Hello,

We build sensing kits for robotics labs and sell them through specialist dealers. Our customers now want the whole thing: a four-wheeled lidar rover that maps campuses, halls and park paths on its own. We expect to sell 200 a year.

It has to pass ordinary doors and ride in an estate car, so please stay within 700 mm long, 640 mm wide, 600 mm high and 35 kg. It must turn round in a 1 m corridor, run at 2.5 m/s on the flat and climb a 25 degree ramp in either direction. Its deck carries 10 kg, either our kit or a lab's own equipment. Standing loaded, the belly should clear 100 mm, and all four wheels should stay down over 15 mm of unevenness.

The supply is 24 V and must deliver 680 W. One charge should last two hours of mapping at 1 m/s. Protection is IP22. People will bump it and lean on it: allow 300 N against the front, 100 N down on the sockets and 100 N sideways at the top of the sensor mounting.

These items are fixed:
- lidar: 99 mm across, 98 mm high, 1 kg, three M4 threads on a 70 mm circle; it needs a clear view all round, down to 15 degrees below level
- depth camera: two M3 threads 45 mm apart in its back
- 11.6 inch monitor for a person standing behind: 280 by 172 mm, M4 threads on a 75 mm square
- our deck accessories: M5 nuts in two 8 mm slots, 230 mm apart

Dealers do the repairs with hand tools. The sensing kit must come off in one piece within ten minutes, and a wheel must be replaceable without opening a motor.

Without lidar, camera, monitor and computer, the works cost should stay below 3,000 euros. We have no preference about how or where you make it.

Regards,
Product manager, sensing kits

# The design

## What the ramp and the corridor ask

I estimate 23 kg for the base and 7 kg for the sensor tower. Labs will add equipment to a complete rover, so I size the running gear for 30 + 10 = 40 kg, or 98 N a wheel.

- **Ramp.** 40 × 9.81 × sin 25° = 166 N, plus about 18 N of rolling drag (coefficient 0.05, assumed). With the centre of mass 200 mm up, the lower wheel pair carries 71%. If it also drives that share, each wheel needs 184 × 0.71 / 2 × 0.085 = 5.6 N m.
- **Turn on the spot.** At a friction of 0.8, evenly loaded wheels need 4.5 N m each. If the load sits on one diagonal, two wheels need 9.0 N m.
- **Full bump.** I allow 700 N at one wheel. On all four that is 2,800 / 392 = 7 g.

## Choosing how it moves

| Question | Chosen | Alternative | Why the alternative loses |
|---|---|---|---|
| Steering | four driven wheels, skid steer | steered front wheels | at 35° lock the outer front wheel runs on a 1.2 m radius |
| Traction | all four | two driven, two castors | with the driven pair uphill it carries 29% and needs a friction of about 1.7 |
| Drive | direct hub motors | geared motors in the body | each needs a jointed shaft that follows 34 mm of wheel travel |
| Springing | one arm a wheel | rigid axles | a stiff body lifts a wheel on uneven ground |
| Body | folded, welded steel | moulded body | it needs a large tool, and still metal at pivots that take 2 kN |

Wheelbase is 452 mm and track 490 mm. With 170 mm tyres the rover is 622 mm long and 578 mm wide over the hub screws. Its diagonal, 849 mm, turns inside the corridor.

## Wheels without gears

The bought frameless motor gives 7 N m rated and 13 N m peak, against 5.6 and 9.0 needed. Rated torque takes 11.7 A and loses 11.7² × 0.21 = 29 W. At 330 rpm the rover runs 2.9 m/s.

The axle stands still. Two 6002 bearings sit 72 mm apart between centres; at full bump the outer one takes 433 N. The axle is weakest at the clamp's edge, where the 14.8 mm tail has flats 12 mm apart and an 8 mm bore. There 700 N × 57 mm gives about 166 MPa, against a yield of some 305 for normalised C45; fatigue at the flats' ends is to be tested.

A foam ring carries the tyre, so there is no air to seal or lose.

## Arms that take the side load

Each arm is 130 mm long and moves 26 mm up and 8 mm down at the wheel. The spring, 18.9 N/mm, acts at 65 mm from the pivot against the wheel's 121 mm, so the wheel rate is about 5.5 N/mm.

The wheel stands well outboard of the arm, so the load twists it. The bushes therefore sit 41 mm apart, and full bump still puts 2.0 kN on one: 2,000 / (10 × 12) = 17 MPa on acetal. I estimate 225 MPa at the root of the arm's clamp seat, still to be tested. 6061-T6 yields near 275 MPa and would leave little margin, so the arm is 7075-T6.

## A tower that sees over its own screen

The lidar stands above the monitor. From its optical centre, the monitor's top corner lies 65 mm lower and 189 mm away, 19° down.

Two folded side frames stand on the deck rails. If their four upper posts alone take 100 N sideways, each sees 25 N × 74.5 mm / 2, or 127 MPa in an 11 × 2 mm section. The monitor stand braces them further.

Four M5 screws and one plug release the tower. The frames lean over their rear foot screws, so windows let a straight driver through.

## What 200 a year and 3,000 euros allow

The cost aim keeps moulds to five shapes: two fascias, the rail cap, the tyre and its foam. Everything structural starts as sheet, bar, tube or extrusion.

| Pieces | Material | Process | What it asks of the shape |
|---|---|---|---|
| Tub, bulkheads, cheeks, rib | S355, 1.5 mm | laser, bend, weld, powder coat | inside radius of one thickness |
| Pivot and damper bosses | S355 | turned, welded, finished in line | spigots that find laser-cut holes |
| Bumper | S355, 4 mm plate, 10 × 1.5 tube | laser, bend, weld | tube ends notched to fit |
| Shell, tower sheets | 5052-H32, 2 mm; lower shelf 3 mm | laser, bend | screws clear of bends |
| Rails | 6063-T6 | sawn extrusion | one section throughout |
| Arms, axle clamps | 7075-T6 | milled | cutter radii in corners |
| Pivot sleeves | stainless 303 | turned, ground | plain cylinder |
| Axles | C45 | turned, milled, ground | shoulders for bearings |
| Motor housings | 6061-T6 | turned | piloted covers |
| Fascias; rail caps | ASA; TPE | injection moulded | 0.8° draft |
| Tyres; inserts | natural rubber; foam | moulded | a bore that passes core and foam |
| Trims, diffuser | acrylic | laser-cut | flat |

Motors, bearings, dampers, battery, sensors, computer and converter are bought. The four kinds of circuit board are our own, on FR4.

## Leads through a standing axle

Three phase wires, five Hall wires and one thermistor wire leave through the axle's bore. They follow the arm and enter the tub through a grommet near the pivot, where the lead moves least. One four-pin cable takes power and CAN to the tower. The stop button opens the circuit of the contactor that feeds the drives.

## Building and repairing it

1. Weld the tub, finish the bosses in line, then coat.
2. Fit bushed arms, sleeves and coil-overs.
3. Build each hub motor on the bench, then clamp its axle with four screws.
4. Fit boards, battery and strap; then fascias, bumper, shell, deck cover, its plug and rails.
5. Build the tower on the bench and bolt it on.

A dealer changes a wheel complete with its motor. The tower and the deck cover come off first; then the lead's two plugs, its grommet, its tie on the arm and the axle clamp are undone. Hex keys and side cutters do it all.

## Check against the brief

| Target | Verdict |
|---|---|
| 700 × 640 × 600 mm | met: 622 × 578 × 531 |
| 35 kg | 30 kg estimated without the wheel brakes, but a rough sum of the drawn parts gives about 32, which leaves the brakes 3 kg; to be weighed with them |
| 1 m corridor | met on size: 849 mm; torque on grippy ground is open, see below |
| 2.5 m/s | met: 2.9 m/s, with 4 N m a wheel against 0.4 of drag |
| 25° both ways | met on torque: 5.6 of 7 N m, or 6.2 at the full 35 + 10 kg; grip to be tested |
| 10 kg on deck | running gear sized for it; rails to be tested |
| 100 mm belly clearance, standing | met: about 112 mm loaded, under the bumper's screws; 87 mm at full bump |
| 15 mm unevenness | about 19 mm estimated at 30 kg; to be tested |
| 24 V, 680 W | met at the nominal 24 V: 30 A × 24 V = 720 W; missed below 22.7 V, as seven cells at 3 V give 630 W: the pack needs a higher cut-off or the supply more current; a nearly empty pack to be tested |
| Two hours | 360 Wh / (82 W tower + 10 W base + 20 W rolling) = 3.2 h before drive losses, turns and the current that releases the brakes; to be tested |
| IP22 | missed: the tower's fuse board is open to the 12.5 mm probe and needs a cover that lets its heat out; its height over the plugs and the ways out for seven leads are still to be worked out. In the base, a rubber plug fills the deck cover's 25 mm finger hole, which would admit the probe. Ribs in both fascias end on the tub and shut off the wheel wells, which are over 50 mm wide; the gap for each aerial is 5 mm. With the cover done, probe and dripping water are to be tested |
| 300 N at front | at the bar's middle, 79 MPa in the bar and 130 in the struts, of S355's 355; its ends and the belly to be worked out and tested |
| 100 N on sockets | 102 of 355 MPa in the rib; plastic ledge to be tested |
| 100 N at tower top | 127 MPa in the posts, which yield at 160 or more; joints to be tested |
| Lidar view, 15° down | met: 19° |
| Fixed interfaces | met: lidar M4 on 70 mm, camera M3 at 45 mm, monitor M4 on 75 mm, 8 mm slots 230 mm apart |
| Kit off in ten minutes | four screws, one plug; to be timed |
| Wheel replaceable, motor shut | the motor stays shut; reach to its plugs under the deck to be tested |
| 3,000 euros | not costed, so open until every part is priced; served by folded sheet, machined bar and few moulds |

There is no parking brake: shorted motors let the loaded rover creep at about 0.1 m/s down 10°, and chocks get forgotten. The wheels need brakes that hold it on the 25° ramp without current; their room, weight and price are still to be worked out.

Trade-offs I accept, but for the two marked open:
- Open: on very grippy ground, friction 1.12, a turn with the load on one diagonal takes nearly all 13 N m, and 14.2 at 45 kg; the motor needs more peak torque.
- The arms hang to 66 mm above ground beside the wheels.
- The battery lies under the tower, the deck cover and the main board's strap.
- Open: the pivot sleeve comes near its yield at full bump and needs a stronger steel, then a load test.

I have yet to put the wheel brakes, the fuse board's cover, a motor with more peak torque, a stronger steel for the pivot sleeves and a supply that holds 680 W into the model that follows, and I won't release it until all are in.

design.py (build123d, millimetres) builds the pieces and their assembly, and ends with product, the parts list, where each made piece names the folder of its shop programs. Its other words: bodies: what moves as one, the first standing still; joins: how the copies of a body hold; joints: a tree, each at 0 in the pose drawn; stops: copies that meet at the end of a range; loops: pins that close a linkage; rolls: how it runs on the floor; springs: their two ends; order: each copy with the way it comes from, and how far; show: about six seconds of the product at work; along: threaded on before the wire is fixed; bends: pressed aside as the other moves; carries: the load of its use; yearly: how many are made in a year; spec: the ratings, loads, sizes and flows of such a product; drives: what moves each axis; tools: tool points with their payload; harnesses: wires and cables with their ends, holds and runs, cut to length. Part 1 of 3:

FILE: design.py
"""Skid-steered research rover: four hub motors on sprung arms, and a sensor tower on two rails. The front is toward -y."""
from math import atan2, cos, degrees, hypot, radians, sin, tan

from build123d import *


# Sheet; every bend has an inside radius of one thickness
STEEL, ALU, SHELF_T, BRACKET_T = 1.5, 2, 3, 4
CLEAR = {3: 3.4, 4: 4.5, 5: 5.5, 6: 6.6}
CLINCH_HOLE = {3: 4.2, 4: 5.4, 5: 6.4}
INSERT_HOLE = {3: 4, 4: 5}
WASHERS = {4: (4.3, 9, 0.8), 5: (5.3, 10, 1), 6: (6.4, 12, 1.6)}  # ISO 7089: bore, outside, thickness
LEAD_IN = 0.5

# Running gear
WHEELBASE, TRACK = 452, 490
TYRE_R, TYRE_W = 85, 84
ARM_L, ARM_ANGLE, DROOP, BUMP = 130, 22, 4, 12
PIVOT_Y = WHEELBASE / 2 - ARM_L * cos(radians(ARM_ANGLE))
PIVOT_Z = TYRE_R + ARM_L * sin(radians(ARM_ANGLE))

# Tyre; z runs outward along the axle from the middle of the tread
CROWN_W, CROWN_R, CROWN_SLOPE, SHOULDER_R = 28, 75, 7, 13
TREAD_T, SIDEWALL_T, GROOVE_DEPTH, GROOVE_W, TREAD_PITCHES = 3.4, 2.5, 1.2, 1.6, 36
CHEVRON = [(-3.5, 6), (3.5, 17), (-5.5, 39)]
TREAD_LINES = (-25, 0, 25)
INNER_BEAD_Z, OUTER_BEAD_Z, BEAD_T = -28, 33, 3

# Hub motor
BARREL_D, BARREL_BORE, BARREL_STEP_BORE, BARREL_Z, BARREL_END_Z = 120, 106, 103, -36, 27
LIP_BORE, LIP_Z, NECK_D, NECK_L = 92, -29.5, 106, 1
INNER_PCD, OUTER_PCD, COVER_SCREWS, PILOT_PLAY, OUTER_FACE_Z = 99, 113, 6, 0.06, 24.5
FLANGE_D, FLANGE_Z, INNER_FACE_Z, BOSS_D, BOSS_Z = 120, -40, -33, 44, -55
RING_D, RING_PCD, RING_SCREWS = 128, 113, 10
SPIGOT_D, SPIGOT_Z, OUTER_FLANGE_Z, POCKET_Z, BLIND_THREAD = 78, 37.5, 30, 34, 9
FACE_EDGE_R, DISH_FLARE = 4, 5
FACE_D, FACE_Z, DISH_D, DISH_Z, CAP_PCD, CAP_D = 90, 43, 58, 40, 42, 38
BEARING_BORE, BEARING_D, BEARING_W, BEARING_SPLIT, BALL_D = 15, 32, 9, 20.4, 4.8
BEARING_SEAT = BEARING_D - 0.02
INNER_BEARING_Z, OUTER_BEARING_Z = -49, 23
WAVE_GAP, WAVE_SQUEEZE = 0.6, 0.2
SEAL_D, SEAL_W = 26, 5
AXLE_END_Z, AXLE_D, AXLE_TAIL_D, AXLE_FLATS, AXLE_BORE = -85, 20, 14.8, 12, 8
COLLAR_D, COLLAR_W, AXLE_BORE_Z, DRILL_POINT = 24, 3, -22, 1.45
LEAD_SLOT, LEAD_SLOT_W, JOURNAL_Z = (-38, -18), 8.4, -56
KEY_W, KEY_L, KEYWAY_DEPTH = 5, 20, 3
CLIP_GROOVE_D, CLIP_GROOVE_W = 19, 1.3
STATOR_D, STATOR_Z, STACK, SLOTS, POLES = 94, -23, 40, 27, 30
CARRIER_HUB_D, CARRIER_RIM_D, CARRIER_Z, CARRIER_WEB = 30, 49, -13, 8
YOKE_D, TOOTH_W, END_TURNS, HALL_BORE = 60, 4.3, 3.5, 42
MAGNET_RING_Z, MAGNET_RING_W = -24, 42

# Arm; x as in the product, y from the pivot toward the axle
ARM_H, ARM_END_R, ARM_CORNER_R = 24, 8, 5.5
HUB_X0, HUB_X1 = 101.25, 152.25
FOOT_X0, FOOT_X1, FOOT_Y0, FOOT_Y1 = 156, 188, 100, 152
STEP_Y, STEP_R = 108.5, 2  # the neck runs into the foot at full height, ahead of the step down to the clamp's seat
LUG_X, LUG_Y, LUG_SLOT, LUG_FLOOR = 126, 139, (131.6, 142), -3
SEAT_Z, SEAT_MARGIN, AXLE_GROOVE_W = -0.5, 1.5, 15
ARM_OUTLINE = [
    (HUB_X0, -ARM_H / 2), (HUB_X1, -ARM_H / 2), (HUB_X1, 40, 20), (FOOT_X1, 104, 10), (FOOT_X1, FOOT_Y1, 3),
    (LUG_X, FOOT_Y1, 1), (LUG_X, LUG_Y, 1), (FOOT_X0, LUG_Y, ARM_CORNER_R), (FOOT_X0, FOOT_Y0, 3),
    (171.5, FOOT_Y0, ARM_CORNER_R), (123, ARM_H / 2, 12), (HUB_X0, ARM_H / 2, 1)]
CLAMP_L = 38
CLAMP_X = (FOOT_X0 + FOOT_X1) / 2
CLAMP_HOLES = [(x, y) for x in (-10, 10) for y in (-12, 12)]
PIVOT_D, SLEEVE_LEAD_IN, BUSH_D, BUSH_FLANGE_D, BUSH_L, FORK_LEAD_IN = 10, 0.6, 12, 18, 12, 1

# Damper
DAMPER_X, EYE_D, EYE_W, EYE_SLEEVE_D = sum(LUG_SLOT) / 2, 13, 10, 9
LOWER_EYE = (145.5, 5)
UPPER_EYE = (163, 168)
SPRING_D, SPRING_WIRE, SPRING_L, SPRING_FREE, SPRING_COILS, SPRING_SEAT = 20, 2.8, 42, 47.5, 6.5, 31  # 18.9 N/mm
PISTON_Z, PISTON_H, EYE_PLAY = 78, 5, 0.1
BUMP_RUBBER_D, BUMP_RUBBER_L, BUMP_SQUEEZE, REBOUND_RUBBER_L, REBOUND_SQUEEZE = 11, 19, 8, 5, 1.5
ROD_END_D, SPRING_SEAT_T = 10, 5
ROD_END_RECESS, SPRING_SPIGOT_D, SPRING_SPIGOT_H, SPRING_SEAT_PLAY = 1.5, 14, 1.5, 0.1

# Tub
FLOOR_Z, TUB_H, TUB_X = 115, 112, 155
BAY_Y, BELLY_Y, BELLY_ANGLE, END_Y, END_H = 85, 120, 25, 215, 107
CHEEK_X, BULKHEAD_Y = 100, 80
WELL_W = TUB_X - STEEL - CHEEK_X
SPACER_D, SPACER_HOLE, LONG_SPACER, SHORT_SPACER = 12, 10, LUG_SLOT[0] - CHEEK_X, TUB_X - STEEL - LUG_SLOT[1]
PIVOT_BOSS_D, PIVOT_HOLE, PIVOT_EYE_L, PIVOT_SOCKET_L, PIVOT_SEAT = 16, 13, 3, 14, 4
SPIGOT_PLAY, SPACER_THREAD = 0.1, 14
SLEEVE_D, SLEEVE_BORE, SLEEVE_L = PIVOT_D - 0.04, 6.2, PIVOT_SEAT + WELL_W + STEEL + PIVOT_EYE_L + 0.2  # just proud of the eye
WELL_HOLES = {(PIVOT_Y, PIVOT_Z - FLOOR_Z): PIVOT_HOLE, (UPPER_EYE[0], UPPER_EYE[1] - FLOOR_Z): SPACER_HOLE}
TYPE_PLATE, TYPE_PLATE_AT = (52, 32, 0.5), (94, 161)
DRAINS, DRAIN_D = [(0, -100), (0, 100), (-135, 0), (135, 0)], 5
RIB_Y, RIB_END_H, RIB_H = 180, 10, 18
WALL_OUTLINE = [(BAY_Y, 0), (BAY_Y, 2.5), (114, 2.5, 10), (212, 66, 5)]
TOP_FLANGE_Y = (88, 212)
END_NOTCH_W, END_NOTCH_Z = 100, 182
FASCIA_SCREWS = [(-90, 212), (-60, 186), (60, 186), (90, 212)]
WINDOW_W, WINDOW_H, WINDOW_R, WINDOW_Z = 170, 46, 8, 192
GROMMET_X, GROMMET_Z, GROMMET_HOLE = 136, 164, 22  # the motor's plugs pass the hole
BELLY = Plane((0, -BELLY_Y, 0), (-1, 0, 0), (0, sin(radians(BELLY_ANGLE)), cos(radians(BELLY_ANGLE))))

# Shell and deck
SHELL_Z = FLOOR_Z + TUB_H
DECK_Z = SHELL_Z + ALU
SHELL_X, SHELL_Y, FACET_ANGLE, LEG_ANGLE, SEAM = 159, 258, 57, 53, 0.5
FRONT_NOTCH = [(21, 204), (31, 219), (95, 219), (117, SHELL_Y)]
REAR_NOTCH = [(46, 178), (64, SHELL_Y)]
FRONT_KNEE, REAR_KNEE, FACET_TAIL = (-187, 44), (-76, 61), (245, 17)
FACET_NOTCH = [(168, 19), (182, 19), (182, 40), (168, 40)]
LEG_FOOT = [(-130, 122), (-38, 120)]
LEG_TAB = (0.4, 0.85)  # shares of the foot between which a tab props the leg on the tub
TRIM_OUTLINE = [(-37, 4), (28, 44), (142, 28), (104, 4)]
TRIM_TAPE = 0.13  # elastic acrylic transfer tape, which lets the trims grow in the sun
HATCH = [(65, -165), (91, -138), (91, 131), (65, 157)]
HATCH_SCREWS = [(x, y) for y in (-92, 92) for x in (-70, 70)]
HATCH_OPENING, HATCH_OPENING_Y = 25, -134

# Fascias: half outlines (x, y) at each height, y counted toward their own end of the rover
FRONT_LEVELS = {
    229: [(97, 253), (119, 266), (150, 266), (161, 266)],
    222: [(97, 253), (119, 264), (148, 262), (166, 252)],
    218: [(88, 241), (115, 250), (146, 252), (169, 245)],
    203: [(84, 241), (110, 241), (142, 239), (178, 218)],
    191: [(80, 245), (108, 246), (140, 245), (183, 197)],
    185: [(80, 243), (108, 243), (140, 241), (180, 194)],
    174: [(76, 221), (108, 221), (152, 221), (176, 192)]}
FRONT_ROOM = {
    226: [(97, 251), (119, 262), (148, 261), (162, 254)],
    223.5: [(97, 251), (119, 262), (147, 260), (163.5, 251)],
    219.5: [(88, 239), (115, 248), (145, 250), (166.5, 244)],
    203: [(84, 239), (110, 239), (141, 237), (176, 216.5)],
    191: [(80, 243), (108, 244), (139, 243), (180.5, 196)],
    186.5: [(80, 241.5), (108, 241.5), (139, 239.5), (178.5, 193.5)],
    176: [(76, 220.5), (108, 220.5), (151, 220), (174.5, 191.5)]}
FASCIA_WALL, DRAFT = 2, 0.8
DIVIDER_X = (93.3, 94.5)  # joins the bosses of the outer screws
AERIAL_Y, AERIAL_Z, AERIAL_GAP = 238.8, 194.4, 5
WING_Y, FASCIA_Y, FLANK_Z = 189, 266, 189
GATE_W = 20
BROW = [(97, 253), (119, 266), (155, 266)]
BROW_PANEL = [(88, 231), (97, 254)]
BROW_STEP_W, BROW_STEP_Y = 108, 249
CHIN = {202: [(52, 242), (60, 238)], 191: [(62, 248), (70, 238)], 181: [(48, 251), (60, 226)], 175: [(44, 240), (54, 221)]}
CHIN_ROOM = {199: [(52, 241), (59, 236)], 190.5: [(60, 246), (67, 237)], 181.5: [(47, 248.5), (58, 226)], 177: [(43, 239), (53, 221)]}
LIGHT_Z, LIGHT_W, LIGHT_H, LIGHT_Y, DIFFUSER_T = 210.5, 150, 11, 238, 3
LIGHT_BOARD, LIGHT_BOARD_Y, LIGHT_HOLES = (164, 24), 227.5, [(-77, 0), (0, 8), (77, 0)]
REAR_LEVELS = {
    229: [(150, 257), (162, 257)], 221: [(148, 256), (167, 250)], 200: [(142, 238), (166, 227)],
    190: [(138, 246), (160, 223)], 185: [(136, 244), (158, 221)], 174: [(134, 221), (155, 218)]}
REAR_ROOM = {
    226: [(148, 254), (161, 252)], 222: [(147, 254), (164, 248.5)], 200: [(141, 235.5), (163, 225)],
    189.5: [(137, 243.5), (157, 222)], 186.5: [(135, 242), (156, 220)], 176: [(133, 220.5), (153, 216.5)]}
BUTTON_Z, BUTTON_Y, BUTTON_WALL = 208, 242, 2.5
BUTTON_BOSS = [(36, 192), (24, 201), (14, 222)]
BUTTON_ROOM = [(31, 193.5), (22.5, 200), (12.5, 220)]
PANEL_WELL = [(32, 184), (33, 202), (45, 210), (45, 232)]
PANEL_Y, PANEL_HOLE, LEDGE_T = 236, 16.4, 4
PANEL_SCREWS = [(-40, 185), (40, 185), (-51, 229), (51, 229)]
TOWER_SOCKET, CHARGE_SOCKET, POWER_BUTTON, VOLTMETER = (19, 197), (-19, 197), (-32, 220), (26, 222)
VOLTMETER_CUTOUT = (26, 12)

# Bumper
TUBE_D, TUBE_WALL, TUBE_BEND_R, NOTCH_D = 10, 1.5, 20, 10.1
BUMPER_BAR = [(50, 0), (85, 14), (139, 14)]
BAR_LEAN, STAY_X, STAY_END_X = 48, 97, 132
BRACKET_X, BRACKET_FOOT, BRACKET_DROP, BRACKET_RUN, BRACKET_RISE = 68, (6, 58), 48, 47, 55
STRUT_X0, STRUT_X1, STRUT_W, STAY_AT, BAR_AT = 62, 46, 13, 15, 74
BUMPER_SCREWS = [(x, y) for x in (-89, 89) for y in (13, 43)]  # close to the cheeks

# Rails
RAIL_X, RAIL_W, RAIL_H, RAIL_L, RAIL_WALL = 115, 40, 17, 348, 2.5
SLOT_W, NUT_ROOM_W, NUT_ROOM_H, SLOT_FLOOR = 8, 14, 5.5, 3.5
VOID_X, VOID_W = 13.5, 8
RAIL_SCREWS = (-165, -104, 104, 165)
RAIL_CAP_L, CAP_NOSE, PEG_L, PEG_GRIP, RIB_T = 15, 6, 18, 0.6, 1.8
CAP_NOTCH_W, CAP_NOTCH_DEPTH = 18, 0.8

# Battery and boards of the base
BATTERY, PAD, PAD_SQUEEZE = (130, 154, 72), (100, 20, 3), 1
TOP_PAD_Y, END_PAD_Z = 42, 30
GRIP_POCKET, GRIP_BAR, LEAD_POCKET = (96, 56, 22), (14, 5), (30, 22, 20)
STRAP_L, STRAP_X, STRAP_FOOT_X = 140, 67.5, 83
STRAP_STUDS = [(x, y) for x in (-76.5, 76.5) for y in (-45, 45)]
STRAP_H = BATTERY[2] + PAD[2] - PAD_SQUEEZE
PCB, STANDOFF_L = 1.6, 8
MAIN_BOARD = (120, 136)
MAIN_HOLES = [(x, y) for x in (-54, 54) for y in (-62, 0, 62)]
DRIVE_BOARD, DRIVE_AT = (64, 74), (117, 40)
DRIVE_HOLES = [(x, y) for x in (-27, 27) for y in (-32, 32)]
BELLY_UNITS_AT = 72
RESISTOR, RESISTOR_TAB, RESISTOR_STUDS = (90, 40, 20), 12.5, [(-51, 0), (51, 0)]

# Tower
FOOT_Z = DECK_Z + RAIL_H
FRAME_X, FRAME_LEAN, SHELF_Z, MID_Z, TOP_Z = 97, 28, 324, 365, 419
FRAME_FOOT_Y, FRAME_TOP_Y, FRAME_SHOULDER_Y, FRAME_POST_W = (-163, 169), (-97, 108), 131, 11
FRAME_WINDOWS = [[(-128, 68), (-87, 68), (-50, 17), (-91, 17)], [(-62, 70), (146, 70), (118, 17), (-22, 17)]]
VENT_OUTLINE = [(-142, 79), (-86, 79), (-32, 4), (-88, 4)]
VENT_TOP_SCREWS, VENT_LOW_SCREW, VENT_SLOTS = (-82, -46), (-112, 73.5), 9
SHELF_SCREWS, SHELF_SCREW_DOWN = (20, 98), 11
FRONT_FOOT_Y = -148
REAR_FOOT_Y, TRAY_SCREWS = 100, (-88, 156)  # the driver reaches the rear foot screws through the frames' windows
TRAY_Z, TRAY_X, TRAY_RIM_X, TRAY_Y = 235, 91, 123, (-100, 166)
SHELF_NOSE, SHELF_REAR_Y = [(34, -197, 6), (59, -183, 6), (84, -122, 6)], 126
CABLE_WAY, CABLE_WAYS = (20, 112), [(70, 20), (-70, 20)]
TIE_X, HANK_Y, TIE_PITCH = -8, -126, 9
TRAY_TIES = [(74, 150), (-28, 44)]
MID_OUTLINE = [(61, -112, 4), (93, -93, 4), (93, 101, 4)]
CLIP_W, CLIP_H, CLIP_FOOT, CLIP_SCREW = 21, 16, 13, 9
POSTS, POST_D, POST_THREAD = [(x, y) for y in (-78, 93) for x in (-82.5, 82.5)], 8, 10
POST_L = MID_Z - ALU - SHELF_Z
TOP_OUTLINE = [(47, -95), (68, -98), (FRAME_X, -98, 2), (FRAME_X, 109, 2), (76, 109), (56, 101)]
TOP_SCREW_X, TOP_SCREW_Y = 86.5, (-84, 94)
SIDE_SLOT, FRONT_SLOT = (75, 7.5, 167, 14), (-76.5, 90, 13)
SEAT_X, SEAT_Y, SEAT_FOOT_X = 51, (-68, 60), 66
SEAT_H = 14
SEAT_SCREWS = [(x, y) for x in (-59.5, 59.5) for y in (-57, 48)]
LIDAR_Y, LIDAR_D, LIDAR_BASE_H, LIDAR_WINDOW_H, LIDAR_CAP_H, LIDAR_PCD = 4, 99, 20, 67, 11, 70
LIDAR_GROOVES, LIDAR_SEAM_ANGLE = (8, 12, 16), -115
CAMERA, CAMERA_BACK_Y, CAMERA_SCREW_X = (90, 25, 25), -162, 22.5
CAMERA_FOOT_SCREWS = [(-10, 11.5), (10, 11.5)]
MONITOR, MONITOR_HUMP, MONITOR_TILT, VESA = (280, 172, 12), (150, 100, 12), 17, 75
MONITOR_Y, MONITOR_Z = 133, 332
STAND_W, STAND_GAP = 100, 44
STAND_TOP_SCREWS, STAND_FOOT_SCREWS = [(-36, 92), (36, 92)], [(-36, 143), (36, 143)]
FUSE_BOARD, FUSE_BOARD_AT = (64, 96), (30, 62)
FUSE_HOLES = [(x, y) for x in (-27, 27) for y in (-43, 43)]
OUTLET_X = 22  # the fuse board's 12 V outlets, each as (y, fuse, amps drawn)
OUTLETS = {"Monitor": (-26, 2, 0.7), "Router": (-11, 2, 0.5), "Lidar box": (4, 2, 1), "Computer": (19, 5, 3.4)}

# Cased units: size, tapped holes underneath, and sockets as (kind, face, place along the face, height)
SOCKETS = {"USB-A": (13, 6, 12), "USB-B": (9, 8, 9), "USB-C": (9, 3.4, 6.5), "HDMI": (15, 5.5, 9), "RJ45": (11.9, 7, 13),
           "barrel": (6, 6, 9.5), "M12 8": (12, 12, 9), "JST XH 3": (10.2, 6, 5), "JST VH 4": (16.2, 9, 7), "U.FL": (3.2, 3.2, 0.8)}
SOCKET_CORES = {"barrel": 2, "M12 8": 8.2, "U.FL": 2}
LEFT, RIGHT, FRONT, REAR, UP, DOWN = (1, 0, 0), (-1, 0, 0), (0, -1, 0), (0, 1, 0), (0, 0, 1), (0, 0, -1)
UNITS = {
    "Computer": ((156, 86, 44), [(x, y) for x in (-50, 50) for y in (-30, 30)], {
        "net": ("RJ45", LEFT, -26, 13), "power": ("barrel", LEFT, 0, 13), "video": ("HDMI", RIGHT, -12, 13),
        "usb": ("USB-A", FRONT, -64, 13)}),
    "Router": ((100, 64, 32), [(-35, 0), (35, 0)], {
        "lidar": ("RJ45", LEFT, -14, 13), "net": ("RJ45", LEFT, 3, 13), "power": ("barrel", LEFT, 19, 13)}),
    "Lidar box": ((100, 60, 28), [(-35, -18), (35, 25)], {
        "net": ("RJ45", LEFT, -15, 15), "power": ("barrel", LEFT, 12, 14), "lidar": ("M12 8", REAR, 0, 14)}),
    "USB hub": ((80, 34, 20), [(-20, 6), (20, 6)], {
        "camera": ("USB-A", LEFT, -7, 10), "can": ("USB-A", RIGHT, 0, 10), "host": ("USB-C", LEFT, 9, 13)}),
    "Converter": ((74, 74, 32), [(-25, -25), (25, 25)], {"power": ("JST VH 4", LEFT, 0, 14)}),
    "CAN adapter": ((36, 64, 20), [(0, -15), (0, 15)], {"usb": ("USB-B", REAR, 0, 10), "can": ("JST XH 3", FRONT, 0, 10)}),
    "Receiver": ((46, 26, 15), [(-16, 0), (16, 0)], {
        "bus": ("JST XH 3", FRONT, 0, 9), "left": ("U.FL", REAR, 12, 11), "right": ("U.FL", REAR, -12, 11)})}
TRAY_TOP = TRAY_Z + ALU
TUB_AT, FLIP, ABOUT_FACE = Pos(0, 0, FLOOR_Z), Rot(180, 0, 0), Rot(0, 0, 180)
RESISTOR_AT = TUB_AT * BELLY.location * Pos(0, BELLY_UNITS_AT, STEEL)
UNIT_AT = {
    "Computer": Pos(0, 54, MID_Z), "Router": Pos(0, -42, MID_Z), "Lidar box": Pos(0, 4, SHELF_Z),
    "USB hub": Pos(-8, -52, SHELF_Z), "Converter": Pos(-4, -54, TRAY_TOP) * Rot(0, 0, 90), "CAN adapter": Pos(-64, 56, TRAY_TOP),
    "Receiver": ABOUT_FACE * RESISTOR_AT}


# Sketch and sheet-metal features

def both(half):
    """A symmetric outline from its +x half."""
    return [*half, *[(-p[0], *p[1:]) for p in reversed(half)]]


def handed(points, side):
    return [(side * p[0], *p[1:]) for p in points]


def outline(points, radius=0, mode=Mode.ADD):
    """A polygon in the open sketch; a point's third number is the radius of that corner."""
    with BuildSketch(mode=Mode.PRIVATE) as shape:
        Polygon(*[p[:2] for p in points], align=None)
        for x, y, *own in points:
            if corner := (own[0] if own else radius):
                fillet(shape.vertices().sort_by_distance((x, y, 0))[0], corner)
    add(shape.sketch, mode=mode)


def holes(places, diameter, mode=Mode.SUBTRACT):
    with Locations(*places):
        Circle(diameter / 2, mode=mode)


def setback(angle, radius):
    """From the sharp corner of two faces to where their bend begins."""
    return radius * tan(radians(angle) / 2)


def bend_axis(face, a, b, angle, t):
    start, end = face.from_local_coords(a), face.from_local_coords(b)
    return Axis((start + end) / 2 + face.z_dir * (2 * t if angle > 0 else -t), end - start)


def folded(face, a, b, angle, t):
    """The plane of a flange left of the edge a-b: origin in the middle of its root, x along a-b, y away from the bend."""
    axis = bend_axis(face, a, b, angle, t)
    normal = face.z_dir.rotate(Axis((0, 0, 0), axis.direction), angle)
    return Plane(axis.position - normal * (2 * t if angle > 0 else -t), axis.direction, normal)


def bend(face, a, b, angle, t):
    """Adds a bend to the sheet that lies on this plane, and gives the plane of its flange."""
    start, end, up = face.from_local_coords(a), face.from_local_coords(b), face.z_dir * t
    axis = bend_axis(face, a, b, angle, t)
    revolve(Face(Wire.make_polygon([start, end, end + up, start + up])), axis if angle > 0 else axis.reverse(), abs(angle))
    return folded(face, a, b, angle, t)


def flange(plane, width, length, t, radius=0):
    with BuildSketch(plane) as shape:
        outline(both([(width / 2, 0), (width / 2, length, radius)]))
    extrude(shape.sketch, t)


def pierce(plane, places, diameter, depth):
    """Holes from this plane along its normal."""
    with BuildSketch(plane) as shape:
        holes(places, diameter, Mode.ADD)
    extrude(shape.sketch, depth, mode=Mode.SUBTRACT)


def turned(profile, mode=Mode.ADD):
    """Revolves (radius, z) points about z."""
    with BuildSketch(Plane.XZ) as section:
        outline(profile)
    return revolve(section.sketch, Axis.Z, mode=mode)


def ring(bore, outside, z0, z1, mode=Mode.ADD):
    turned([(bore / 2, z0), (outside / 2, z0), (outside / 2, z1), (bore / 2, z1)], mode)


def rims(part, *which):
    """The circular edges about z with these (diameter, z)."""
    return [e for e in part.edges().filter_by(GeomType.CIRCLE)
            if any(abs(2 * e.radius - d) < 0.01 and (e.arc_center - Vector(0, 0, z)).length < 0.01 for d, z in which)]


def bolt_circle(diameter, count, start=0):
    turns = [radians(start + 360 * k / count) for k in range(count)]
    return [(diameter / 2 * cos(a), diameter / 2 * sin(a)) for a in turns]


def level(z):
    return Plane.XY.offset(z)


def station(y):
    """The x-z plane at this y; its normal points to -y."""
    return Plane.XZ.offset(-y)


# Welded tub

def make_tub():
    t = STEEL
    flat_x, flat_y = TUB_X - 2 * t, BELLY_Y - setback(BELLY_ANGLE, 2 * t)
    wall_h, (near, far) = TUB_H - 4 * t, TOP_FLANGE_Y
    slope_l = (END_Y - BELLY_Y) / cos(radians(BELLY_ANGLE)) - setback(BELLY_ANGLE, 2 * t) - setback(90 - BELLY_ANGLE, 2 * t)
    with BuildPart() as tub:
        with BuildSketch():
            outline(both([(CHEEK_X, -flat_y), (CHEEK_X, -BAY_Y, 2), (flat_x, -BAY_Y), (flat_x, BAY_Y), (CHEEK_X, BAY_Y, 2), (CHEEK_X, flat_y)]))
            holes(STRAP_STUDS, 4)
            holes(DRAINS, DRAIN_D)
            with GridLocations(2 * DRIVE_AT[0], 2 * DRIVE_AT[1], 2, 2):
                holes(DRIVE_HOLES, CLINCH_HOLE[3])
        extrude(amount=t)
        for side in (1, -1):
            wall = bend(Plane.XY, (side * flat_x, side * BAY_Y), (side * flat_x, -side * BAY_Y), 90, t)
            with BuildSketch(wall):
                outline(both([*WALL_OUTLINE, (far, wall_h), (near, wall_h), (near, wall_h - 2)]))
            extrude(amount=t)
            for a, b in ((-far, -near), (near, far)):
                flange(bend(wall, (a, wall_h), (b, wall_h), 90, t), b - a, WELL_W, t, 1)
            slope = bend(Plane.XY, (-side * CHEEK_X, side * flat_y), (side * CHEEK_X, side * flat_y), BELLY_ANGLE, t)
            flange(slope, 2 * CHEEK_X, slope_l, t)
            end = bend(slope, (-CHEEK_X, slope_l), (CHEEK_X, slope_l), 90 - BELLY_ANGLE, t)
            top, notch = END_H - end.origin.Z, END_NOTCH_Z - FLOOR_Z - end.origin.Z
            with BuildSketch(end):
                outline(both([(CHEEK_X, 0), (CHEEK_X, top), (END_NOTCH_W / 2, top, 3), (END_NOTCH_W / 2, notch, 6)]))
            extrude(amount=t)
        pierce(station(END_Y), [(x, z - FLOOR_Z) for x, z in FASCIA_SCREWS], CLEAR[4], 2 * END_Y)
        for place, diameter in WELL_HOLES.items():
            pierce(Plane.YZ.offset(-TUB_X), both([place]), diameter, 2 * TUB_X)
        pierce(level(TUB_H - t), both([(RAIL_X, y) for y in RAIL_SCREWS]), CLINCH_HOLE[4], t)
        pierce(BELLY, BUMPER_SCREWS, CLINCH_HOLE[5], t)
        pierce(Plane(TUB_AT.inverse() * RESISTOR_AT), RESISTOR_STUDS, 4, -t)
        pierce(Plane(TUB_AT.inverse() * UNIT_AT["Receiver"]), UNITS["Receiver"][1], CLEAR[3], -t)
    return tub.part


def make_bulkhead():
    """Closes the battery bay against the wheel wells; its flange carries the deck cover."""
    t, half, height = STEEL, TUB_X - STEEL - 0.1, TUB_H - 3 * STEEL
    ledge, base, top = CHEEK_X - 6, FLOOR_Z + STEEL, TUB_H - STEEL - SEAM
    with BuildPart() as bulkhead:
        with BuildSketch(station(t)):
            outline(both([(half, 0, 3), (half, top, 2), (ledge + 2, top), (ledge + 2, height - 2), (ledge, height - 2), (ledge, height)]))
            with Locations((0, WINDOW_Z - base)):
                RectangleRounded(WINDOW_W, WINDOW_H, WINDOW_R, mode=Mode.SUBTRACT)
            holes(both([(GROMMET_X, GROMMET_Z - base)]), GROMMET_HOLE)
        extrude(amount=t)
        flange(bend(station(t), (-ledge, height), (ledge, height), -90, t), 2 * ledge, 18, t, 3)
        pierce(level(height + t), [(x, y - BULKHEAD_Y) for x, y in HATCH_SCREWS if y > 0], CLINCH_HOLE[3], t)
    return bulkhead.part


def make_cheek():
    """Inner wall of a wheel well; takes the bosses of pivot and damper, and props the flange under the rail."""
    knee_y, end_y = BELLY_Y - setback(BELLY_ANGLE, STEEL), END_Y - STEEL
    rise, start_y = (end_y - knee_y) * tan(radians(BELLY_ANGLE)), BULKHEAD_Y + STEEL
    with BuildPart() as cheek:
        with BuildSketch():
            outline([(start_y, STEEL), (knee_y, STEEL, 3), (end_y, STEEL + rise, 3), (end_y, TUB_H - STEEL), (start_y, TUB_H - STEEL)])
            for place, diameter in WELL_HOLES.items():
                holes([place], diameter)
        extrude(amount=STEEL)
    return cheek.part


def make_panel_rib():
    """Spans between the rear cheeks, and takes the push on the control panel's plugs and button."""
    half, notch = CHEEK_X - STEEL - 0.1, REAR_NOTCH[0][0] + 2
    with BuildPart() as rib:
        with BuildSketch():
            outline(both([(notch + 12, -RIB_H), (half - 16, -RIB_END_H), (half, -RIB_END_H), (half, 0), (notch, 0, 1), (notch, -LEDGE_T - 0.1, 1)]))
        extrude(amount=STEEL)
    return rib.part


# Shell, deck and fascias

SHELL_FLAT_X = SHELL_X - setback(FACET_ANGLE, 2 * ALU)


def facet_fold(side):
    return Plane.XY, (side * SHELL_FLAT_X, side * SHELL_Y), (side * SHELL_FLAT_X, -side * SHELL_Y), -FACET_ANGLE, ALU


def make_shell():
    with BuildPart() as shell:
        with BuildSketch():
            outline(both([*[(x, -y, 2) for x, y in FRONT_NOTCH], (SHELL_FLAT_X, -SHELL_Y), (SHELL_FLAT_X, SHELL_Y),
                          *[(x, y, 2) for x, y in reversed(REAR_NOTCH)]]))
            outline(both(HATCH), 5, Mode.SUBTRACT)
            holes(both([(RAIL_X, y) for y in RAIL_SCREWS]), CLEAR[4] + 0.5)
        extrude(amount=ALU)
        for side in (1, -1):
            facet = bend(*facet_fold(side))
            with BuildSketch(facet):
                outline(handed([(-SHELL_Y, 0), FRONT_KNEE, REAR_KNEE, (*FACET_TAIL, 4), (SHELL_Y, 0)], -side))
                outline(handed(FACET_NOTCH, -side), 2, Mode.SUBTRACT)
            extrude(amount=ALU)
            a, b = sorted(handed([FRONT_KNEE, REAR_KNEE], -side))
            leg, half = bend(facet, a, b, -LEG_ANGLE, ALU), hypot(b[0] - a[0], b[1] - a[1]) / 2
            foot = [leg.to_local_coords(leg.intersect(Axis((0, y, z - SHELL_Z), LEFT))) for y, z in LEG_FOOT]
            with BuildSketch(leg):
                outline([(-side * half, 0), (side * half, 0), *[(p.X, p.Y, 4) for p in foot]])
            extrude(amount=ALU)
            a, b = sorted(tuple(foot[0] + (foot[1] - foot[0]) * share)[:2] for share in LEG_TAB)
            tab, half = bend(leg, a, b, -90, ALU), hypot(b[0] - a[0], b[1] - a[1]) / 2
            tips = [(x, (side * (TUB_X + 2 * SEAM) - tab.from_local_coords((x, 0, ALU)).X) / tab.y_dir.X, 2) for x in (half, -half)]
            with BuildSketch(tab):
                outline([(-half, 0), (half, 0), *tips])
            extrude(amount=ALU)
    return shell.part


def make_side_trim():
    """Glossy acrylic plate on each flank."""
    with BuildPart() as trim:
        with BuildSketch():
            outline(TRIM_OUTLINE, 1)
        extrude(amount=1)
    return trim.part


def make_deck_cover():
    with BuildPart() as cover:
        with BuildSketch():
            outline(both(HATCH), 5)
            offset(amount=-SEAM)
            holes([(0, HATCH_OPENING_Y)], HATCH_OPENING)
            holes(HATCH_SCREWS, CLEAR[3] + 0.4)
        extrude(amount=ALU)
    return cover.part


def faceted(levels, back, mode=Mode.ADD):
    """A ruled body through half outlines at several heights; its sides, top and bottom open toward y = back by the draft."""
    slope, sections = tan(radians(DRAFT)), []
    for z, half in levels.items():
        x, y = half[-1]
        rise = slope * ((z == min(levels)) - (z == max(levels)))
        sections.append(Face(Wire.make_polygon([(u, v, z + rise * (v - END_Y)) for u, v in both([*half, (x + slope * (y - back), back)])])))
    return loft(sections, ruled=True, mode=mode)


def shell_section(inset, y):
    """The room under the shell's deck and flanks, so far inside them."""
    corner, top = SHELL_X - setback(FACET_ANGLE, ALU + inset) - SEAM, SHELL_Z - inset
    knee = corner + (top - FLANK_Z) / tan(radians(FACET_ANGLE))
    with BuildSketch(station(y), mode=Mode.PRIVATE) as section:
        outline(both([(knee - 6, FLANK_Z - 30), (knee, FLANK_Z), (corner, top, 3)]))
    return section.sketch


def under_shell(wall=0):
    """Trims the open part to that room, or to the drafted inside of a wall that lines it."""
    growth = (FASCIA_Y - WING_Y) * tan(radians(DRAFT))
    if wall:
        loft([shell_section(wall - growth / 3, WING_Y - 5), shell_section(wall + 2 * growth / 3, FASCIA_Y + 5)], ruled=True, mode=Mode.INTERSECT)
    else:
        extrude(shell_section(0, 0), -2 * FASCIA_Y, mode=Mode.INTERSECT)


def leave_bosses(y, places, diameter, hole):
    """Takes drafted, hollow bosses, with their ends at this y, out of the open room."""
    seat, length, taper = 7, 50, 50 * tan(radians(DRAFT))
    with BuildPart(mode=Mode.PRIVATE) as boss:
        turned([(hole / 2 + 0.04, 0), (diameter / 2, 0), (diameter / 2 + taper, length), (hole / 2 - taper, length), (hole / 2 - 0.04, seat)])
    with Locations(*[Plane((x, y, z), LEFT, REAR) for x, z in places]):
        add(boss.part, mode=Mode.SUBTRACT)


def leave_dividers(gap=0):
    """Takes two drafted ribs, which end on the tub and shut off the wheel wells, out of the open room; a gap passes the aerials."""
    start, (x0, x1) = END_Y - 2, DIVIDER_X
    growth = (FASCIA_Y - start) * tan(radians(DRAFT))
    with BuildPart(mode=Mode.PRIVATE) as dividers:
        with BuildSketch():
            for side in (1, -1):
                outline(handed([(x0, start), (x1, start), (x1 + growth, FASCIA_Y), (x0 - growth, FASCIA_Y)], side))
        extrude(amount=DECK_Z)
        if gap:
            low, high = AERIAL_Z - gap / 2, AERIAL_Z + gap / 2
            with BuildSketch(Plane.YZ):
                outline([(start, low), (FASCIA_Y, low + growth), (FASCIA_Y, high - growth), (start, high)])
            extrude(amount=TUB_X, both=True, mode=Mode.SUBTRACT)
    add(dividers.part, mode=Mode.SUBTRACT)


def between_wings():
    with BuildSketch(mode=Mode.PRIVATE) as gap:
        outline(both([(TUB_X + SEAM + END_Y * tan(radians(DRAFT)), 0), (TUB_X + SEAM, END_Y)]))
    return gap.sketch


def make_front_fascia():
    light_screws = [(x, LIGHT_Z + z) for x, z in LIGHT_HOLES]
    with BuildPart() as room:
        faceted(FRONT_ROOM, WING_Y - 4)
        under_shell(FASCIA_WALL)
        faceted(CHIN_ROOM, END_Y - 5)
        leave_bosses(END_Y, FASCIA_SCREWS, 8.4, INSERT_HOLE[4])
        leave_bosses(LIGHT_BOARD_Y, light_screws, 6, 2.3)
        leave_dividers()
        with Locations((0, LIGHT_Y + 0.4, LIGHT_Z)):  # frame behind the light bar
            Box(LIGHT_W + 14, 4, LIGHT_H + 3.4, mode=Mode.SUBTRACT)
    with BuildPart() as fascia:
        faceted(FRONT_LEVELS, WING_Y)
        under_shell()
        faceted(CHIN, END_Y)
        add(room.part, mode=Mode.SUBTRACT)
        extrude(between_wings(), DECK_Z, mode=Mode.SUBTRACT)
        with BuildSketch(level(SHELL_Z)):  # the brow fills the notch of the shell
            outline(both([*[(x - SEAM, y + SEAM) for x, y in FRONT_NOTCH], (BROW[-1][0], SHELL_Y + SEAM), *reversed(BROW)]))
        extrude(amount=ALU)
        with BuildSketch(Plane.YZ):  # draft under its tongue
            outline([(END_Y, SHELL_Z), (WING_Y, SHELL_Z + 0.5), (WING_Y, SHELL_Z)])
        extrude(amount=FRONT_NOTCH[1][0], both=True, mode=Mode.SUBTRACT)
        with BuildSketch(level(min(FRONT_LEVELS) - 0.5)):  # land for the gate
            with Locations((0, END_Y)):
                Rectangle(GATE_W + 2, FASCIA_WALL, align=(Align.CENTER, Align.MIN))
        extrude(amount=1)
        with BuildSketch(level(DECK_Z)):
            outline(both(BROW_PANEL))
        extrude(amount=-1.5, mode=Mode.SUBTRACT)
        with Locations((0, BROW_STEP_Y, DECK_Z)):
            Box(BROW_STEP_W, 10, 2 * ALU, align=(Align.CENTER, Align.MIN, Align.CENTER), mode=Mode.SUBTRACT)
        with Locations((0, LIGHT_Y, LIGHT_Z)):  # rebate and window of the light bar
            Box(LIGHT_W + 0.4, 10, LIGHT_H + 0.4, align=(Align.CENTER, Align.MIN, Align.CENTER), mode=Mode.SUBTRACT)
            Box(LIGHT_W - 10, 12, LIGHT_H - 4, mode=Mode.SUBTRACT)
    return fascia.part


def make_diffuser():
    with BuildPart() as diffuser:
        with BuildSketch():
            RectangleRounded(LIGHT_W, LIGHT_H, 1)
        extrude(amount=DIFFUSER_T)
    return diffuser.part


def panel_outline(rear_y, inset=0):
    (x0, y0), (x1, y1) = REAR_NOTCH
    return both([(x0 - inset, y0 + inset), (x0 - inset + (x1 - x0) * (rear_y - y0) / (y1 - y0), rear_y)])


def tail_recess(wall):
    """Cuts the recess between the two tails, so much larger all round."""
    with BuildSketch(level(BUTTON_Z - 7 - wall)) as recess:
        outline(panel_outline(SHELL_Y, -wall))
        Rectangle(2 * TUB_X, 2 * (PANEL_Y - wall), mode=Mode.SUBTRACT)
    extrude(recess.sketch, 40, mode=Mode.SUBTRACT)


def panel_openings(mode=Mode.SUBTRACT):
    """The well for the panel's switches and sockets, and the holes for its inserts."""
    with BuildSketch(level(SHELL_Z + 1)) as well:
        outline(both(PANEL_WELL), 2)
    extrude(well.sketch, -7, taper=2, mode=mode)
    with Locations(*[(x, y, SHELL_Z) for x, y in PANEL_SCREWS]):
        Cylinder(INSERT_HOLE[3] / 2, 12, mode=mode)


def make_rear_fascia():
    with BuildPart() as room:
        faceted(REAR_ROOM, END_Y - 5)
        under_shell(FASCIA_WALL)
        tail_recess(FASCIA_WALL)
        leave_dividers(AERIAL_GAP)
        leave_bosses(END_Y, FASCIA_SCREWS, 8.4, INSERT_HOLE[4])
        with BuildSketch(station(BUTTON_Y - BUTTON_WALL)):
            outline(both(BUTTON_ROOM), 2)
        extrude(amount=10, taper=-DRAFT)
    with BuildPart() as ledge:
        with BuildSketch(level(SHELL_Z)):
            outline(panel_outline(PANEL_Y - 1, SEAM), 2)
        extrude(amount=-6)
        split(bisect_by=Plane((0, REAR_NOTCH[0][1], SHELL_Z - LEDGE_T)).rotated((-DRAFT, 0, 0)))
    with BuildPart() as fascia:
        faceted(REAR_LEVELS, END_Y)
        under_shell()
        tail_recess(0)
        with BuildSketch(station(BUTTON_Y)):
            outline(both(BUTTON_BOSS), 2)
        extrude(amount=7, taper=-DRAFT)
        add(room.part, mode=Mode.SUBTRACT)
        add(ledge.part)
        panel_openings()
        pierce(station(BUTTON_Y), [(0, BUTTON_Z)], PANEL_HOLE, BUTTON_WALL)
    return fascia.part


def make_control_panel():
    with BuildPart() as panel:
        with BuildSketch():
            outline(panel_outline(PANEL_Y, SEAM), 2)
            holes(PANEL_SCREWS, CLEAR[3])
            holes([TOWER_SOCKET, CHARGE_SOCKET, POWER_BUTTON], PANEL_HOLE)
            with Locations(VOLTMETER):
                Rectangle(*VOLTMETER_CUTOUT, mode=Mode.SUBTRACT)
        extrude(amount=ALU)
    return panel.part


# Bumper

SKID_FOLD = Plane.XY, (-BRACKET_X, BRACKET_FOOT[1]), (BRACKET_X, BRACKET_FOOT[1]), -BRACKET_DROP, BRACKET_T
STRUT_PLANE = folded(folded(*SKID_FOLD), (-STRUT_X0, BRACKET_RUN), (STRUT_X0, BRACKET_RUN), BRACKET_RISE, BRACKET_T)
BRACKET_AT = TUB_AT * BELLY.location * Pos(0, 0, -BRACKET_T)
BAR_MIDDLE, STAY_MIDDLE = [(BRACKET_AT * STRUT_PLANE.location * Pos(0, *at)).position for at in ((BAR_AT, BRACKET_T / 2), (STAY_AT, BRACKET_T + TUBE_D / 2))]
BAR_PLACE = Pos(BAR_MIDDLE) * Rot(BAR_LEAN, 0, 0)
STAY_SPAN = (BAR_PLACE * Pos(0, BUMPER_BAR[-1][1])).position - STAY_MIDDLE
STAY_PLACE = Pos(STAY_MIDDLE) * Rot(degrees(atan2(STAY_SPAN.Z, STAY_SPAN.Y)), 0, 0)
BUMPER_STAY = [(STAY_X, 0), (STAY_END_X, STAY_SPAN.length - 3)]


def make_bumper_bracket():
    """A skid plate that ends in the two struts, which butt on the bar."""
    reach, (heel, fold) = BAR_AT - TUBE_D / 2, BRACKET_FOOT
    with BuildPart() as bracket:
        with BuildSketch():
            outline(both([(CHEEK_X, heel, 5), (CHEEK_X, fold - 4, 5), (BRACKET_X, fold - 4, 3), (BRACKET_X, fold)]))
            holes(BUMPER_SCREWS, CLEAR[5])
        extrude(amount=BRACKET_T)
        skid = bend(*SKID_FOLD)
        with BuildSketch(skid):
            outline(both([(BRACKET_X, 0), (BRACKET_X, BRACKET_RUN / 2), (STRUT_X0, BRACKET_RUN)]))
        extrude(amount=BRACKET_T)
        with BuildSketch(bend(skid, (-STRUT_X0, BRACKET_RUN), (STRUT_X0, BRACKET_RUN), BRACKET_RISE, BRACKET_T)):
            outline(both([(STRUT_X0, 0), (STRUT_X1, reach), (STRUT_X1 - STRUT_W, reach), (STRUT_X0 - STRUT_W - 4, STAY_AT - 1, 3)]))
        extrude(amount=BRACKET_T)
    return bracket.part


def tube_points(half):
    return [*handed(half[::-1], -1), *half]


def bent_tube(half):
    with BuildLine() as path:
        FilletPolyline(*tube_points(half), radius=TUBE_BEND_R)
    with BuildSketch(Plane(path.wire() @ 0, UP, path.wire() % 0)) as section:
        Circle(TUBE_D / 2)
        Circle(TUBE_D / 2 - TUBE_WALL, mode=Mode.SUBTRACT)
    sweep(section.sketch, path.wire())


def make_bumper_bar():
    with BuildPart() as bar:
        bent_tube(BUMPER_BAR)
    return bar.part


def make_bumper_stay():
    with BuildPart() as stay:
        bent_tube(BUMPER_STAY)
        pierce(Plane.YZ.offset(-TUB_X), [(STAY_SPAN.length, 0)], NOTCH_D, 2 * TUB_X)  # the ends are notched to lie on the bar
    return stay.part


# Rails

def rail_section():
    with BuildSketch() as section:
        RectangleRounded(RAIL_W, RAIL_H, 1.5, align=(Align.CENTER, Align.MIN))
        lip = RAIL_H - RAIL_WALL
        outline(both([(SLOT_W / 2, SLOT_FLOOR), (SLOT_W / 2, lip - NUT_ROOM_H), (NUT_ROOM_W / 2, lip - NUT_ROOM_H),
                      (NUT_ROOM_W / 2, lip), (SLOT_W / 2, lip), (SLOT_W / 2, RAIL_H + 1)]), 0.4, Mode.SUBTRACT)
        with Locations(*both([(VOID_X, RAIL_H / 2)])):
            RectangleRounded(VOID_W, RAIL_H - 2 * RAIL_WALL, 1, mode=Mode.SUBTRACT)
    return section.face()


def make_rail():
    """Slot 8 profile, for M5 slot nuts."""
    with BuildPart() as rail:
        extrude(Plane.XZ * rail_section(), RAIL_L / 2, both=True)
        pierce(Plane.XY, [(0, y) for y in RAIL_SCREWS], CLEAR[4], SLOT_FLOOR)
    return rail.part


def cap_body(inset):
    """A drafted block with a sloping nose, so far inside the cap's skin."""
    with BuildPart() as body:
        with BuildSketch(Plane.XZ):
            with Locations((0, RAIL_H / 2)):
                RectangleRounded(RAIL_W + 1 - 2 * inset, RAIL_H - SEAM - 2 * inset, 2.5 - inset)
        extrude(amount=inset - RAIL_CAP_L, taper=DRAFT)
        split(bisect_by=Plane((0, RAIL_CAP_L, CAP_NOSE), LEFT, (0, CAP_NOSE - RAIL_H, -CAP_NOSE)).offset(inset))
    return body.part


def make_rail_cap():
    """Its ribs run on as two cross-shaped pegs, which are squeezed in the rail's voids."""
    skin, hollow = cap_body(0), cap_body(FASCIA_WALL)
    rib = both([(RIB_T / 2 + y * tan(radians(DRAFT)), y) for y in (-PEG_L, RAIL_CAP_L)])
    with BuildPart() as ribs:
        with BuildSketch(*[Plane((side * VOID_X, 0, 0)) for side in (1, -1)], Plane((0, 0, RAIL_H / 2), UP, RIGHT)):
            outline(rib)
        extrude(amount=RAIL_W, both=True)
    with BuildPart() as cap:
        with Locations(*both([(VOID_X, -PEG_L / 2, RAIL_H / 2)])):
            Box(VOID_W + PEG_GRIP, PEG_L, RAIL_H - 2 * RAIL_WALL + PEG_GRIP)
        chamfer(cap.edges().group_by(Axis.Y)[0], 2 * LEAD_IN)
        add(ribs.part, mode=Mode.INTERSECT)
        add(skin)
        add(hollow - ribs.part, mode=Mode.SUBTRACT)
        with Locations((0, RAIL_CAP_L, 0)):
            Box(CAP_NOTCH_W, 2 * CAP_NOTCH_DEPTH, 2 * RAIL_H, mode=Mode.SUBTRACT)
    return cap.part


# Suspension

def make_arm():
    """Rear left and front right."""
    top = (Align.MIN, Align.CENTER, Align.MIN)
    with BuildPart() as arm:
        with BuildSketch():
            outline(ARM_OUTLINE)
        extrude(amount=ARM_H / 2, both=True)
        fillet(arm.edges().filter_by(Axis.X).group_by(Axis.Y)[0], ARM_END_R)
        with Locations((FOOT_X0 - SEAT_MARGIN, STEP_Y, SEAT_Z)):  # seat of the clamp
            Box(50, 50, ARM_H, align=Align.MIN, mode=Mode.SUBTRACT)
        fillet(arm.edges().sort_by_distance((CLAMP_X, STEP_Y, SEAT_Z))[0], STEP_R)
        with Locations((FOOT_X0 - 10, ARM_L, -AXLE_FLATS / 2)):
            Box(50, AXLE_GROOVE_W, ARM_H, align=top, mode=Mode.SUBTRACT)
        with Locations((LUG_SLOT[0], LOWER_EYE[0], LUG_FLOOR)):  # fork for the damper's eye
            Box(LUG_SLOT[1] - LUG_SLOT[0], 20, ARM_H, align=top, mode=Mode.SUBTRACT)
        chamfer([arm.edges().sort_by_distance((x, LOWER_EYE[0], ARM_H / 2))[0] for x in LUG_SLOT], FORK_LEAD_IN)
        pierce(Plane.XY, [(CLAMP_X + x, ARM_L + y) for x, y in CLAMP_HOLES], 5, -ARM_H)
        pierce(Plane.YZ.offset(HUB_X0), [(0, 0)], BUSH_D, HUB_X1 - HUB_X0)  # 12 H7
        chamfer([e for e in arm.edges().filter_by(GeomType.CIRCLE) if abs(e.radius - BUSH_D / 2) < 0.01], LEAD_IN)
        pierce(Plane.YZ.offset(LUG_X), [LOWER_EYE], CLEAR[6], LUG_SLOT[0] - LUG_X)
        pierce(Plane.YZ.offset(LUG_SLOT[1]), [LOWER_EYE], 6, FOOT_X0 - LUG_SLOT[1])
    return arm.part


def make_mirrored_arm():
    """Front left and rear right."""
    original = make_arm()
    with BuildPart() as arm:
        mirror(original, Plane.YZ)
    return arm.part


def make_axle_clamp():
    """Bears on the axle's upper flat, and stands 1 clear of the arm."""
    with BuildPart() as clamp:
        with BuildSketch(level(-SEAT_Z)):
            RectangleRounded(FOOT_X1 - FOOT_X0, CLAMP_L, 3)
            holes(CLAMP_HOLES, CLEAR[5])
        extrude(amount=ARM_H / 2 + SEAT_Z)
        Box(50, AXLE_GROOVE_W, AXLE_FLATS, mode=Mode.SUBTRACT)
    return clamp.part


def weld_boss(outside, hole, length):
    """Stands on the sheet at z = 0; its spigot finds the laser-cut hole."""
    turned([(0, -STEEL), ((hole - SPIGOT_PLAY) / 2, -STEEL), ((hole - SPIGOT_PLAY) / 2, 0), (outside / 2, 0),
            (outside / 2, length - FORK_LEAD_IN), (outside / 2 - FORK_LEAD_IN, length), (0, length)])


def make_long_spacer():
    """Welded to the cheek; with the short one it forms the fork for the damper's upper eye."""
    with BuildPart() as spacer:
        weld_boss(SPACER_D, SPACER_HOLE, LONG_SPACER)
        ring(0, 6, LONG_SPACER - SPACER_THREAD, LONG_SPACER, Mode.SUBTRACT)
    return spacer.part


def make_short_spacer():
    with BuildPart() as spacer:
        weld_boss(SPACER_D, SPACER_HOLE, SHORT_SPACER)
        ring(0, SLEEVE_BORE, -STEEL, SHORT_SPACER, Mode.SUBTRACT)
    return spacer.part


def make_pivot_eye():
    """Welded to the outside of the tub's wall, then reamed in line with the socket."""
    with BuildPart() as eye:
        weld_boss(PIVOT_BOSS_D, PIVOT_HOLE, PIVOT_EYE_L)
        ring(0, PIVOT_D, -STEEL, PIVOT_EYE_L, Mode.SUBTRACT)  # 10 H7
    return eye.part


def make_pivot_socket():
    with BuildPart() as socket:
        weld_boss(PIVOT_BOSS_D, PIVOT_HOLE, PIVOT_SOCKET_L)
        ring(0, PIVOT_D, -STEEL, PIVOT_SEAT - STEEL, Mode.SUBTRACT)  # 10 H7
        ring(0, 6, -STEEL, PIVOT_SOCKET_L, Mode.SUBTRACT)
    return socket.part


def make_pivot_sleeve():
    """Lies in the eye and the socket, on whose floor the bolt clamps it; the arm's bushes turn on it."""
    with BuildPart() as sleeve:
        ring(SLEEVE_BORE, SLEEVE_D, 0, SLEEVE_L)  # 10 e8
        chamfer(rims(sleeve, (SLEEVE_D, 0), (SLEEVE_D, SLEEVE_L)), SLEEVE_LEAD_IN)
    return sleeve.part


def make_spring():
    with BuildPart() as spring:
        ring(SPRING_D - 2 * SPRING_WIRE, SPRING_D, 0, SPRING_L)
    return spring.part


def arm_place(lift=0):
    return Pos(0, PIVOT_Y, PIVOT_Z) * Rot(lift - ARM_ANGLE, 0, 0)


def damper_span(lift=0):
    """From the lower eye to the upper one, with the arm lifted by so many degrees."""
    return Vector(0, *UPPER_EYE) - (arm_place(lift) * Pos(0, *LOWER_EYE)).position


DAMPER_L = damper_span().length
DAMPER_IN, DAMPER_OUT = DAMPER_L - damper_span(BUMP).length, damper_span(-DROOP).length - DAMPER_L
REBOUND_Z = PISTON_Z - DAMPER_OUT + REBOUND_SQUEEZE - REBOUND_RUBBER_L
EYE_SLEEVE_L = LUG_SLOT[1] - LUG_SLOT[0] - EYE_PLAY


def damper_eye(z):
    with BuildPart() as eye:
        Cylinder(EYE_D / 2, EYE_W)
        Sphere(SPRING_D / 2 - SPRING_WIRE - 0.1, mode=Mode.INTERSECT)  # the spring passes over it
    with Locations((0, 0, z)):
        add(eye.part, rotation=(0, 90, 0))
        Cylinder(EYE_SLEEVE_D / 2 + 0.03, EYE_W, rotation=(0, 90, 0), mode=Mode.SUBTRACT)

def make_damper_body():
    """Rubbers cushion both ends of the stroke; it takes 700 N at the wheel to bring the piston to the end of the bore."""
    collar, mouth = SPRING_SEAT + SPRING_L, SPRING_SEAT + BUMP_RUBBER_L - BUMP_SQUEEZE + DAMPER_IN
    with BuildPart() as body:
        turned([(2.55, mouth), (6.25, mouth), (6.25, collar), (10, collar), (10, collar + 4), (7, collar + 4),
                (7, DAMPER_L - 12), (4, DAMPER_L - 9), (4, DAMPER_L - 4), (0, DAMPER_L - 4), (0, PISTON_Z), (2.55, PISTON_Z)])
        ring(0, 10, REBOUND_Z, PISTON_Z + PISTON_H + DAMPER_IN, Mode.SUBTRACT)
        damper_eye(DAMPER_L)
    return body.part


def make_damper_rod():
    shoulder = SPRING_SEAT - SPRING_SEAT_T + ROD_END_RECESS
    with BuildPart() as rod:
        turned([(0, 4), (3.5, 4), (3.5, 8), (ROD_END_D / 2, 10), (ROD_END_D / 2, shoulder), (2.5, shoulder), (2.5, PISTON_Z), (4.95, PISTON_Z),
                (4.95, PISTON_Z + PISTON_H), (0, PISTON_Z + PISTON_H)])
        damper_eye(0)
    return rod.part


def make_spring_seat():
    """Slotted, so that it goes on from the side while the spring is held back. Its recess then drops over the rod's end, and its spigot centres the spring."""
    with BuildPart() as seat:
        turned([(2.5, -SPRING_SEAT_T), (6, -SPRING_SEAT_T), (10, -2), (10, 0), (2.5, 0)])
        ring(BUMP_RUBBER_D + SPRING_SEAT_PLAY, SPRING_SPIGOT_D, 0, SPRING_SPIGOT_H)
        chamfer(seat.edges().group_by(Axis.Z)[-1], LEAD_IN)
        ring(0, ROD_END_D + SPRING_SEAT_PLAY, -SPRING_SEAT_T, ROD_END_RECESS - SPRING_SEAT_T, Mode.SUBTRACT)
        Box(5, 12, 12, align=(Align.CENTER, Align.MIN, Align.CENTER), mode=Mode.SUBTRACT)
    return seat.part


# Wheel

FLAT_END_Z = FOOT_X1 - TRACK / 2
AXLE_TIP_Z = OUTER_BEARING_Z + BEARING_W
AXLE_SHOULDER_Z = INNER_BEARING_Z + BEARING_W
WAVE_Z = OUTER_BEARING_Z - WAVE_GAP
JOURNAL_D = BEARING_BORE - 0.01  # 15 g6: the standing inner rings of the bearings 6002 slide on
STATOR_SEAT_D = AXLE_D - 0.04
STATOR_END_Z = STATOR_Z + STACK
KEY_Z = (CARRIER_Z + STATOR_END_Z) / 2
HALL_Z = STATOR_Z - END_TURNS - PCB
LEAD_ROOT = (17.5, HALL_Z + PCB + 4)
INNER_HOLES, OUTER_HOLES = bolt_circle(INNER_PCD, COVER_SCREWS), bolt_circle(OUTER_PCD, COVER_SCREWS)
RING_HOLES = bolt_circle(RING_PCD, RING_SCREWS, 180 / RING_SCREWS)


def make_axle():
    """Stands still; the motor's lead enters by the slot and leaves through the bore."""
    with BuildPart() as axle:
        ring(0, AXLE_TAIL_D, AXLE_END_Z, JOURNAL_Z)
        ring(0, JOURNAL_D, JOURNAL_Z, AXLE_TIP_Z)
        ring(0, STATOR_SEAT_D, AXLE_SHOULDER_Z, WAVE_Z)
        ring(0, COLLAR_D, CARRIER_Z - COLLAR_W, CARRIER_Z)
        chamfer(rims(axle, (AXLE_TAIL_D, AXLE_END_Z), (JOURNAL_D, AXLE_TIP_Z), (STATOR_SEAT_D, WAVE_Z)), LEAD_IN)
        ring(CLIP_GROOVE_D, COLLAR_D, STATOR_END_Z, STATOR_END_Z + CLIP_GROOVE_W, Mode.SUBTRACT)  # DIN 471, 20
        turned([(0, AXLE_END_Z), (AXLE_BORE / 2, AXLE_END_Z), (AXLE_BORE / 2, AXLE_BORE_Z), (0, AXLE_BORE_Z + DRILL_POINT)], Mode.SUBTRACT)
        with Locations(*[(side * (AXLE_FLATS / 2 + 2), 0, FLAT_END_Z) for side in (1, -1)]):
            Box(4, AXLE_D, 40, align=(Align.CENTER, Align.CENTER, Align.MAX), mode=Mode.SUBTRACT)
        with BuildSketch(Plane.YZ):
            with Locations((0, sum(LEAD_SLOT) / 2)):
                SlotOverall(LEAD_SLOT[1] - LEAD_SLOT[0], LEAD_SLOT_W, rotation=90)
        extrude(amount=AXLE_D, mode=Mode.SUBTRACT)
        with BuildSketch(Plane.YZ.offset(AXLE_D / 2 - KEYWAY_DEPTH)):  # DIN 6885 A
            with Locations((0, KEY_Z)):
                SlotOverall(KEY_L, KEY_W, rotation=90)
        extrude(amount=KEY_W, mode=Mode.SUBTRACT)
    return axle.part


def make_rotor_barrel():
    """The magnet ring goes in from the outer end, up to the step; the neck clears the tips of the bead screws."""
    with BuildPart() as barrel:
        ring(LIP_BORE, BARREL_D, BARREL_Z, BARREL_END_Z)
        ring(NECK_D, BARREL_D, BARREL_Z, BARREL_Z + NECK_L, Mode.SUBTRACT)
        ring(0, BARREL_STEP_BORE, LIP_Z, MAGNET_RING_Z, Mode.SUBTRACT)
        ring(0, BARREL_BORE, MAGNET_RING_Z, BARREL_END_Z, Mode.SUBTRACT)
        chamfer(rims(barrel, (LIP_BORE, BARREL_Z), (BARREL_BORE, BARREL_END_Z)), LEAD_IN)
        pierce(level(BARREL_Z), INNER_HOLES, 3, LIP_Z - BARREL_Z)
        pierce(level(BARREL_END_Z), OUTER_HOLES, 3, -BLIND_THREAD)
    return barrel.part
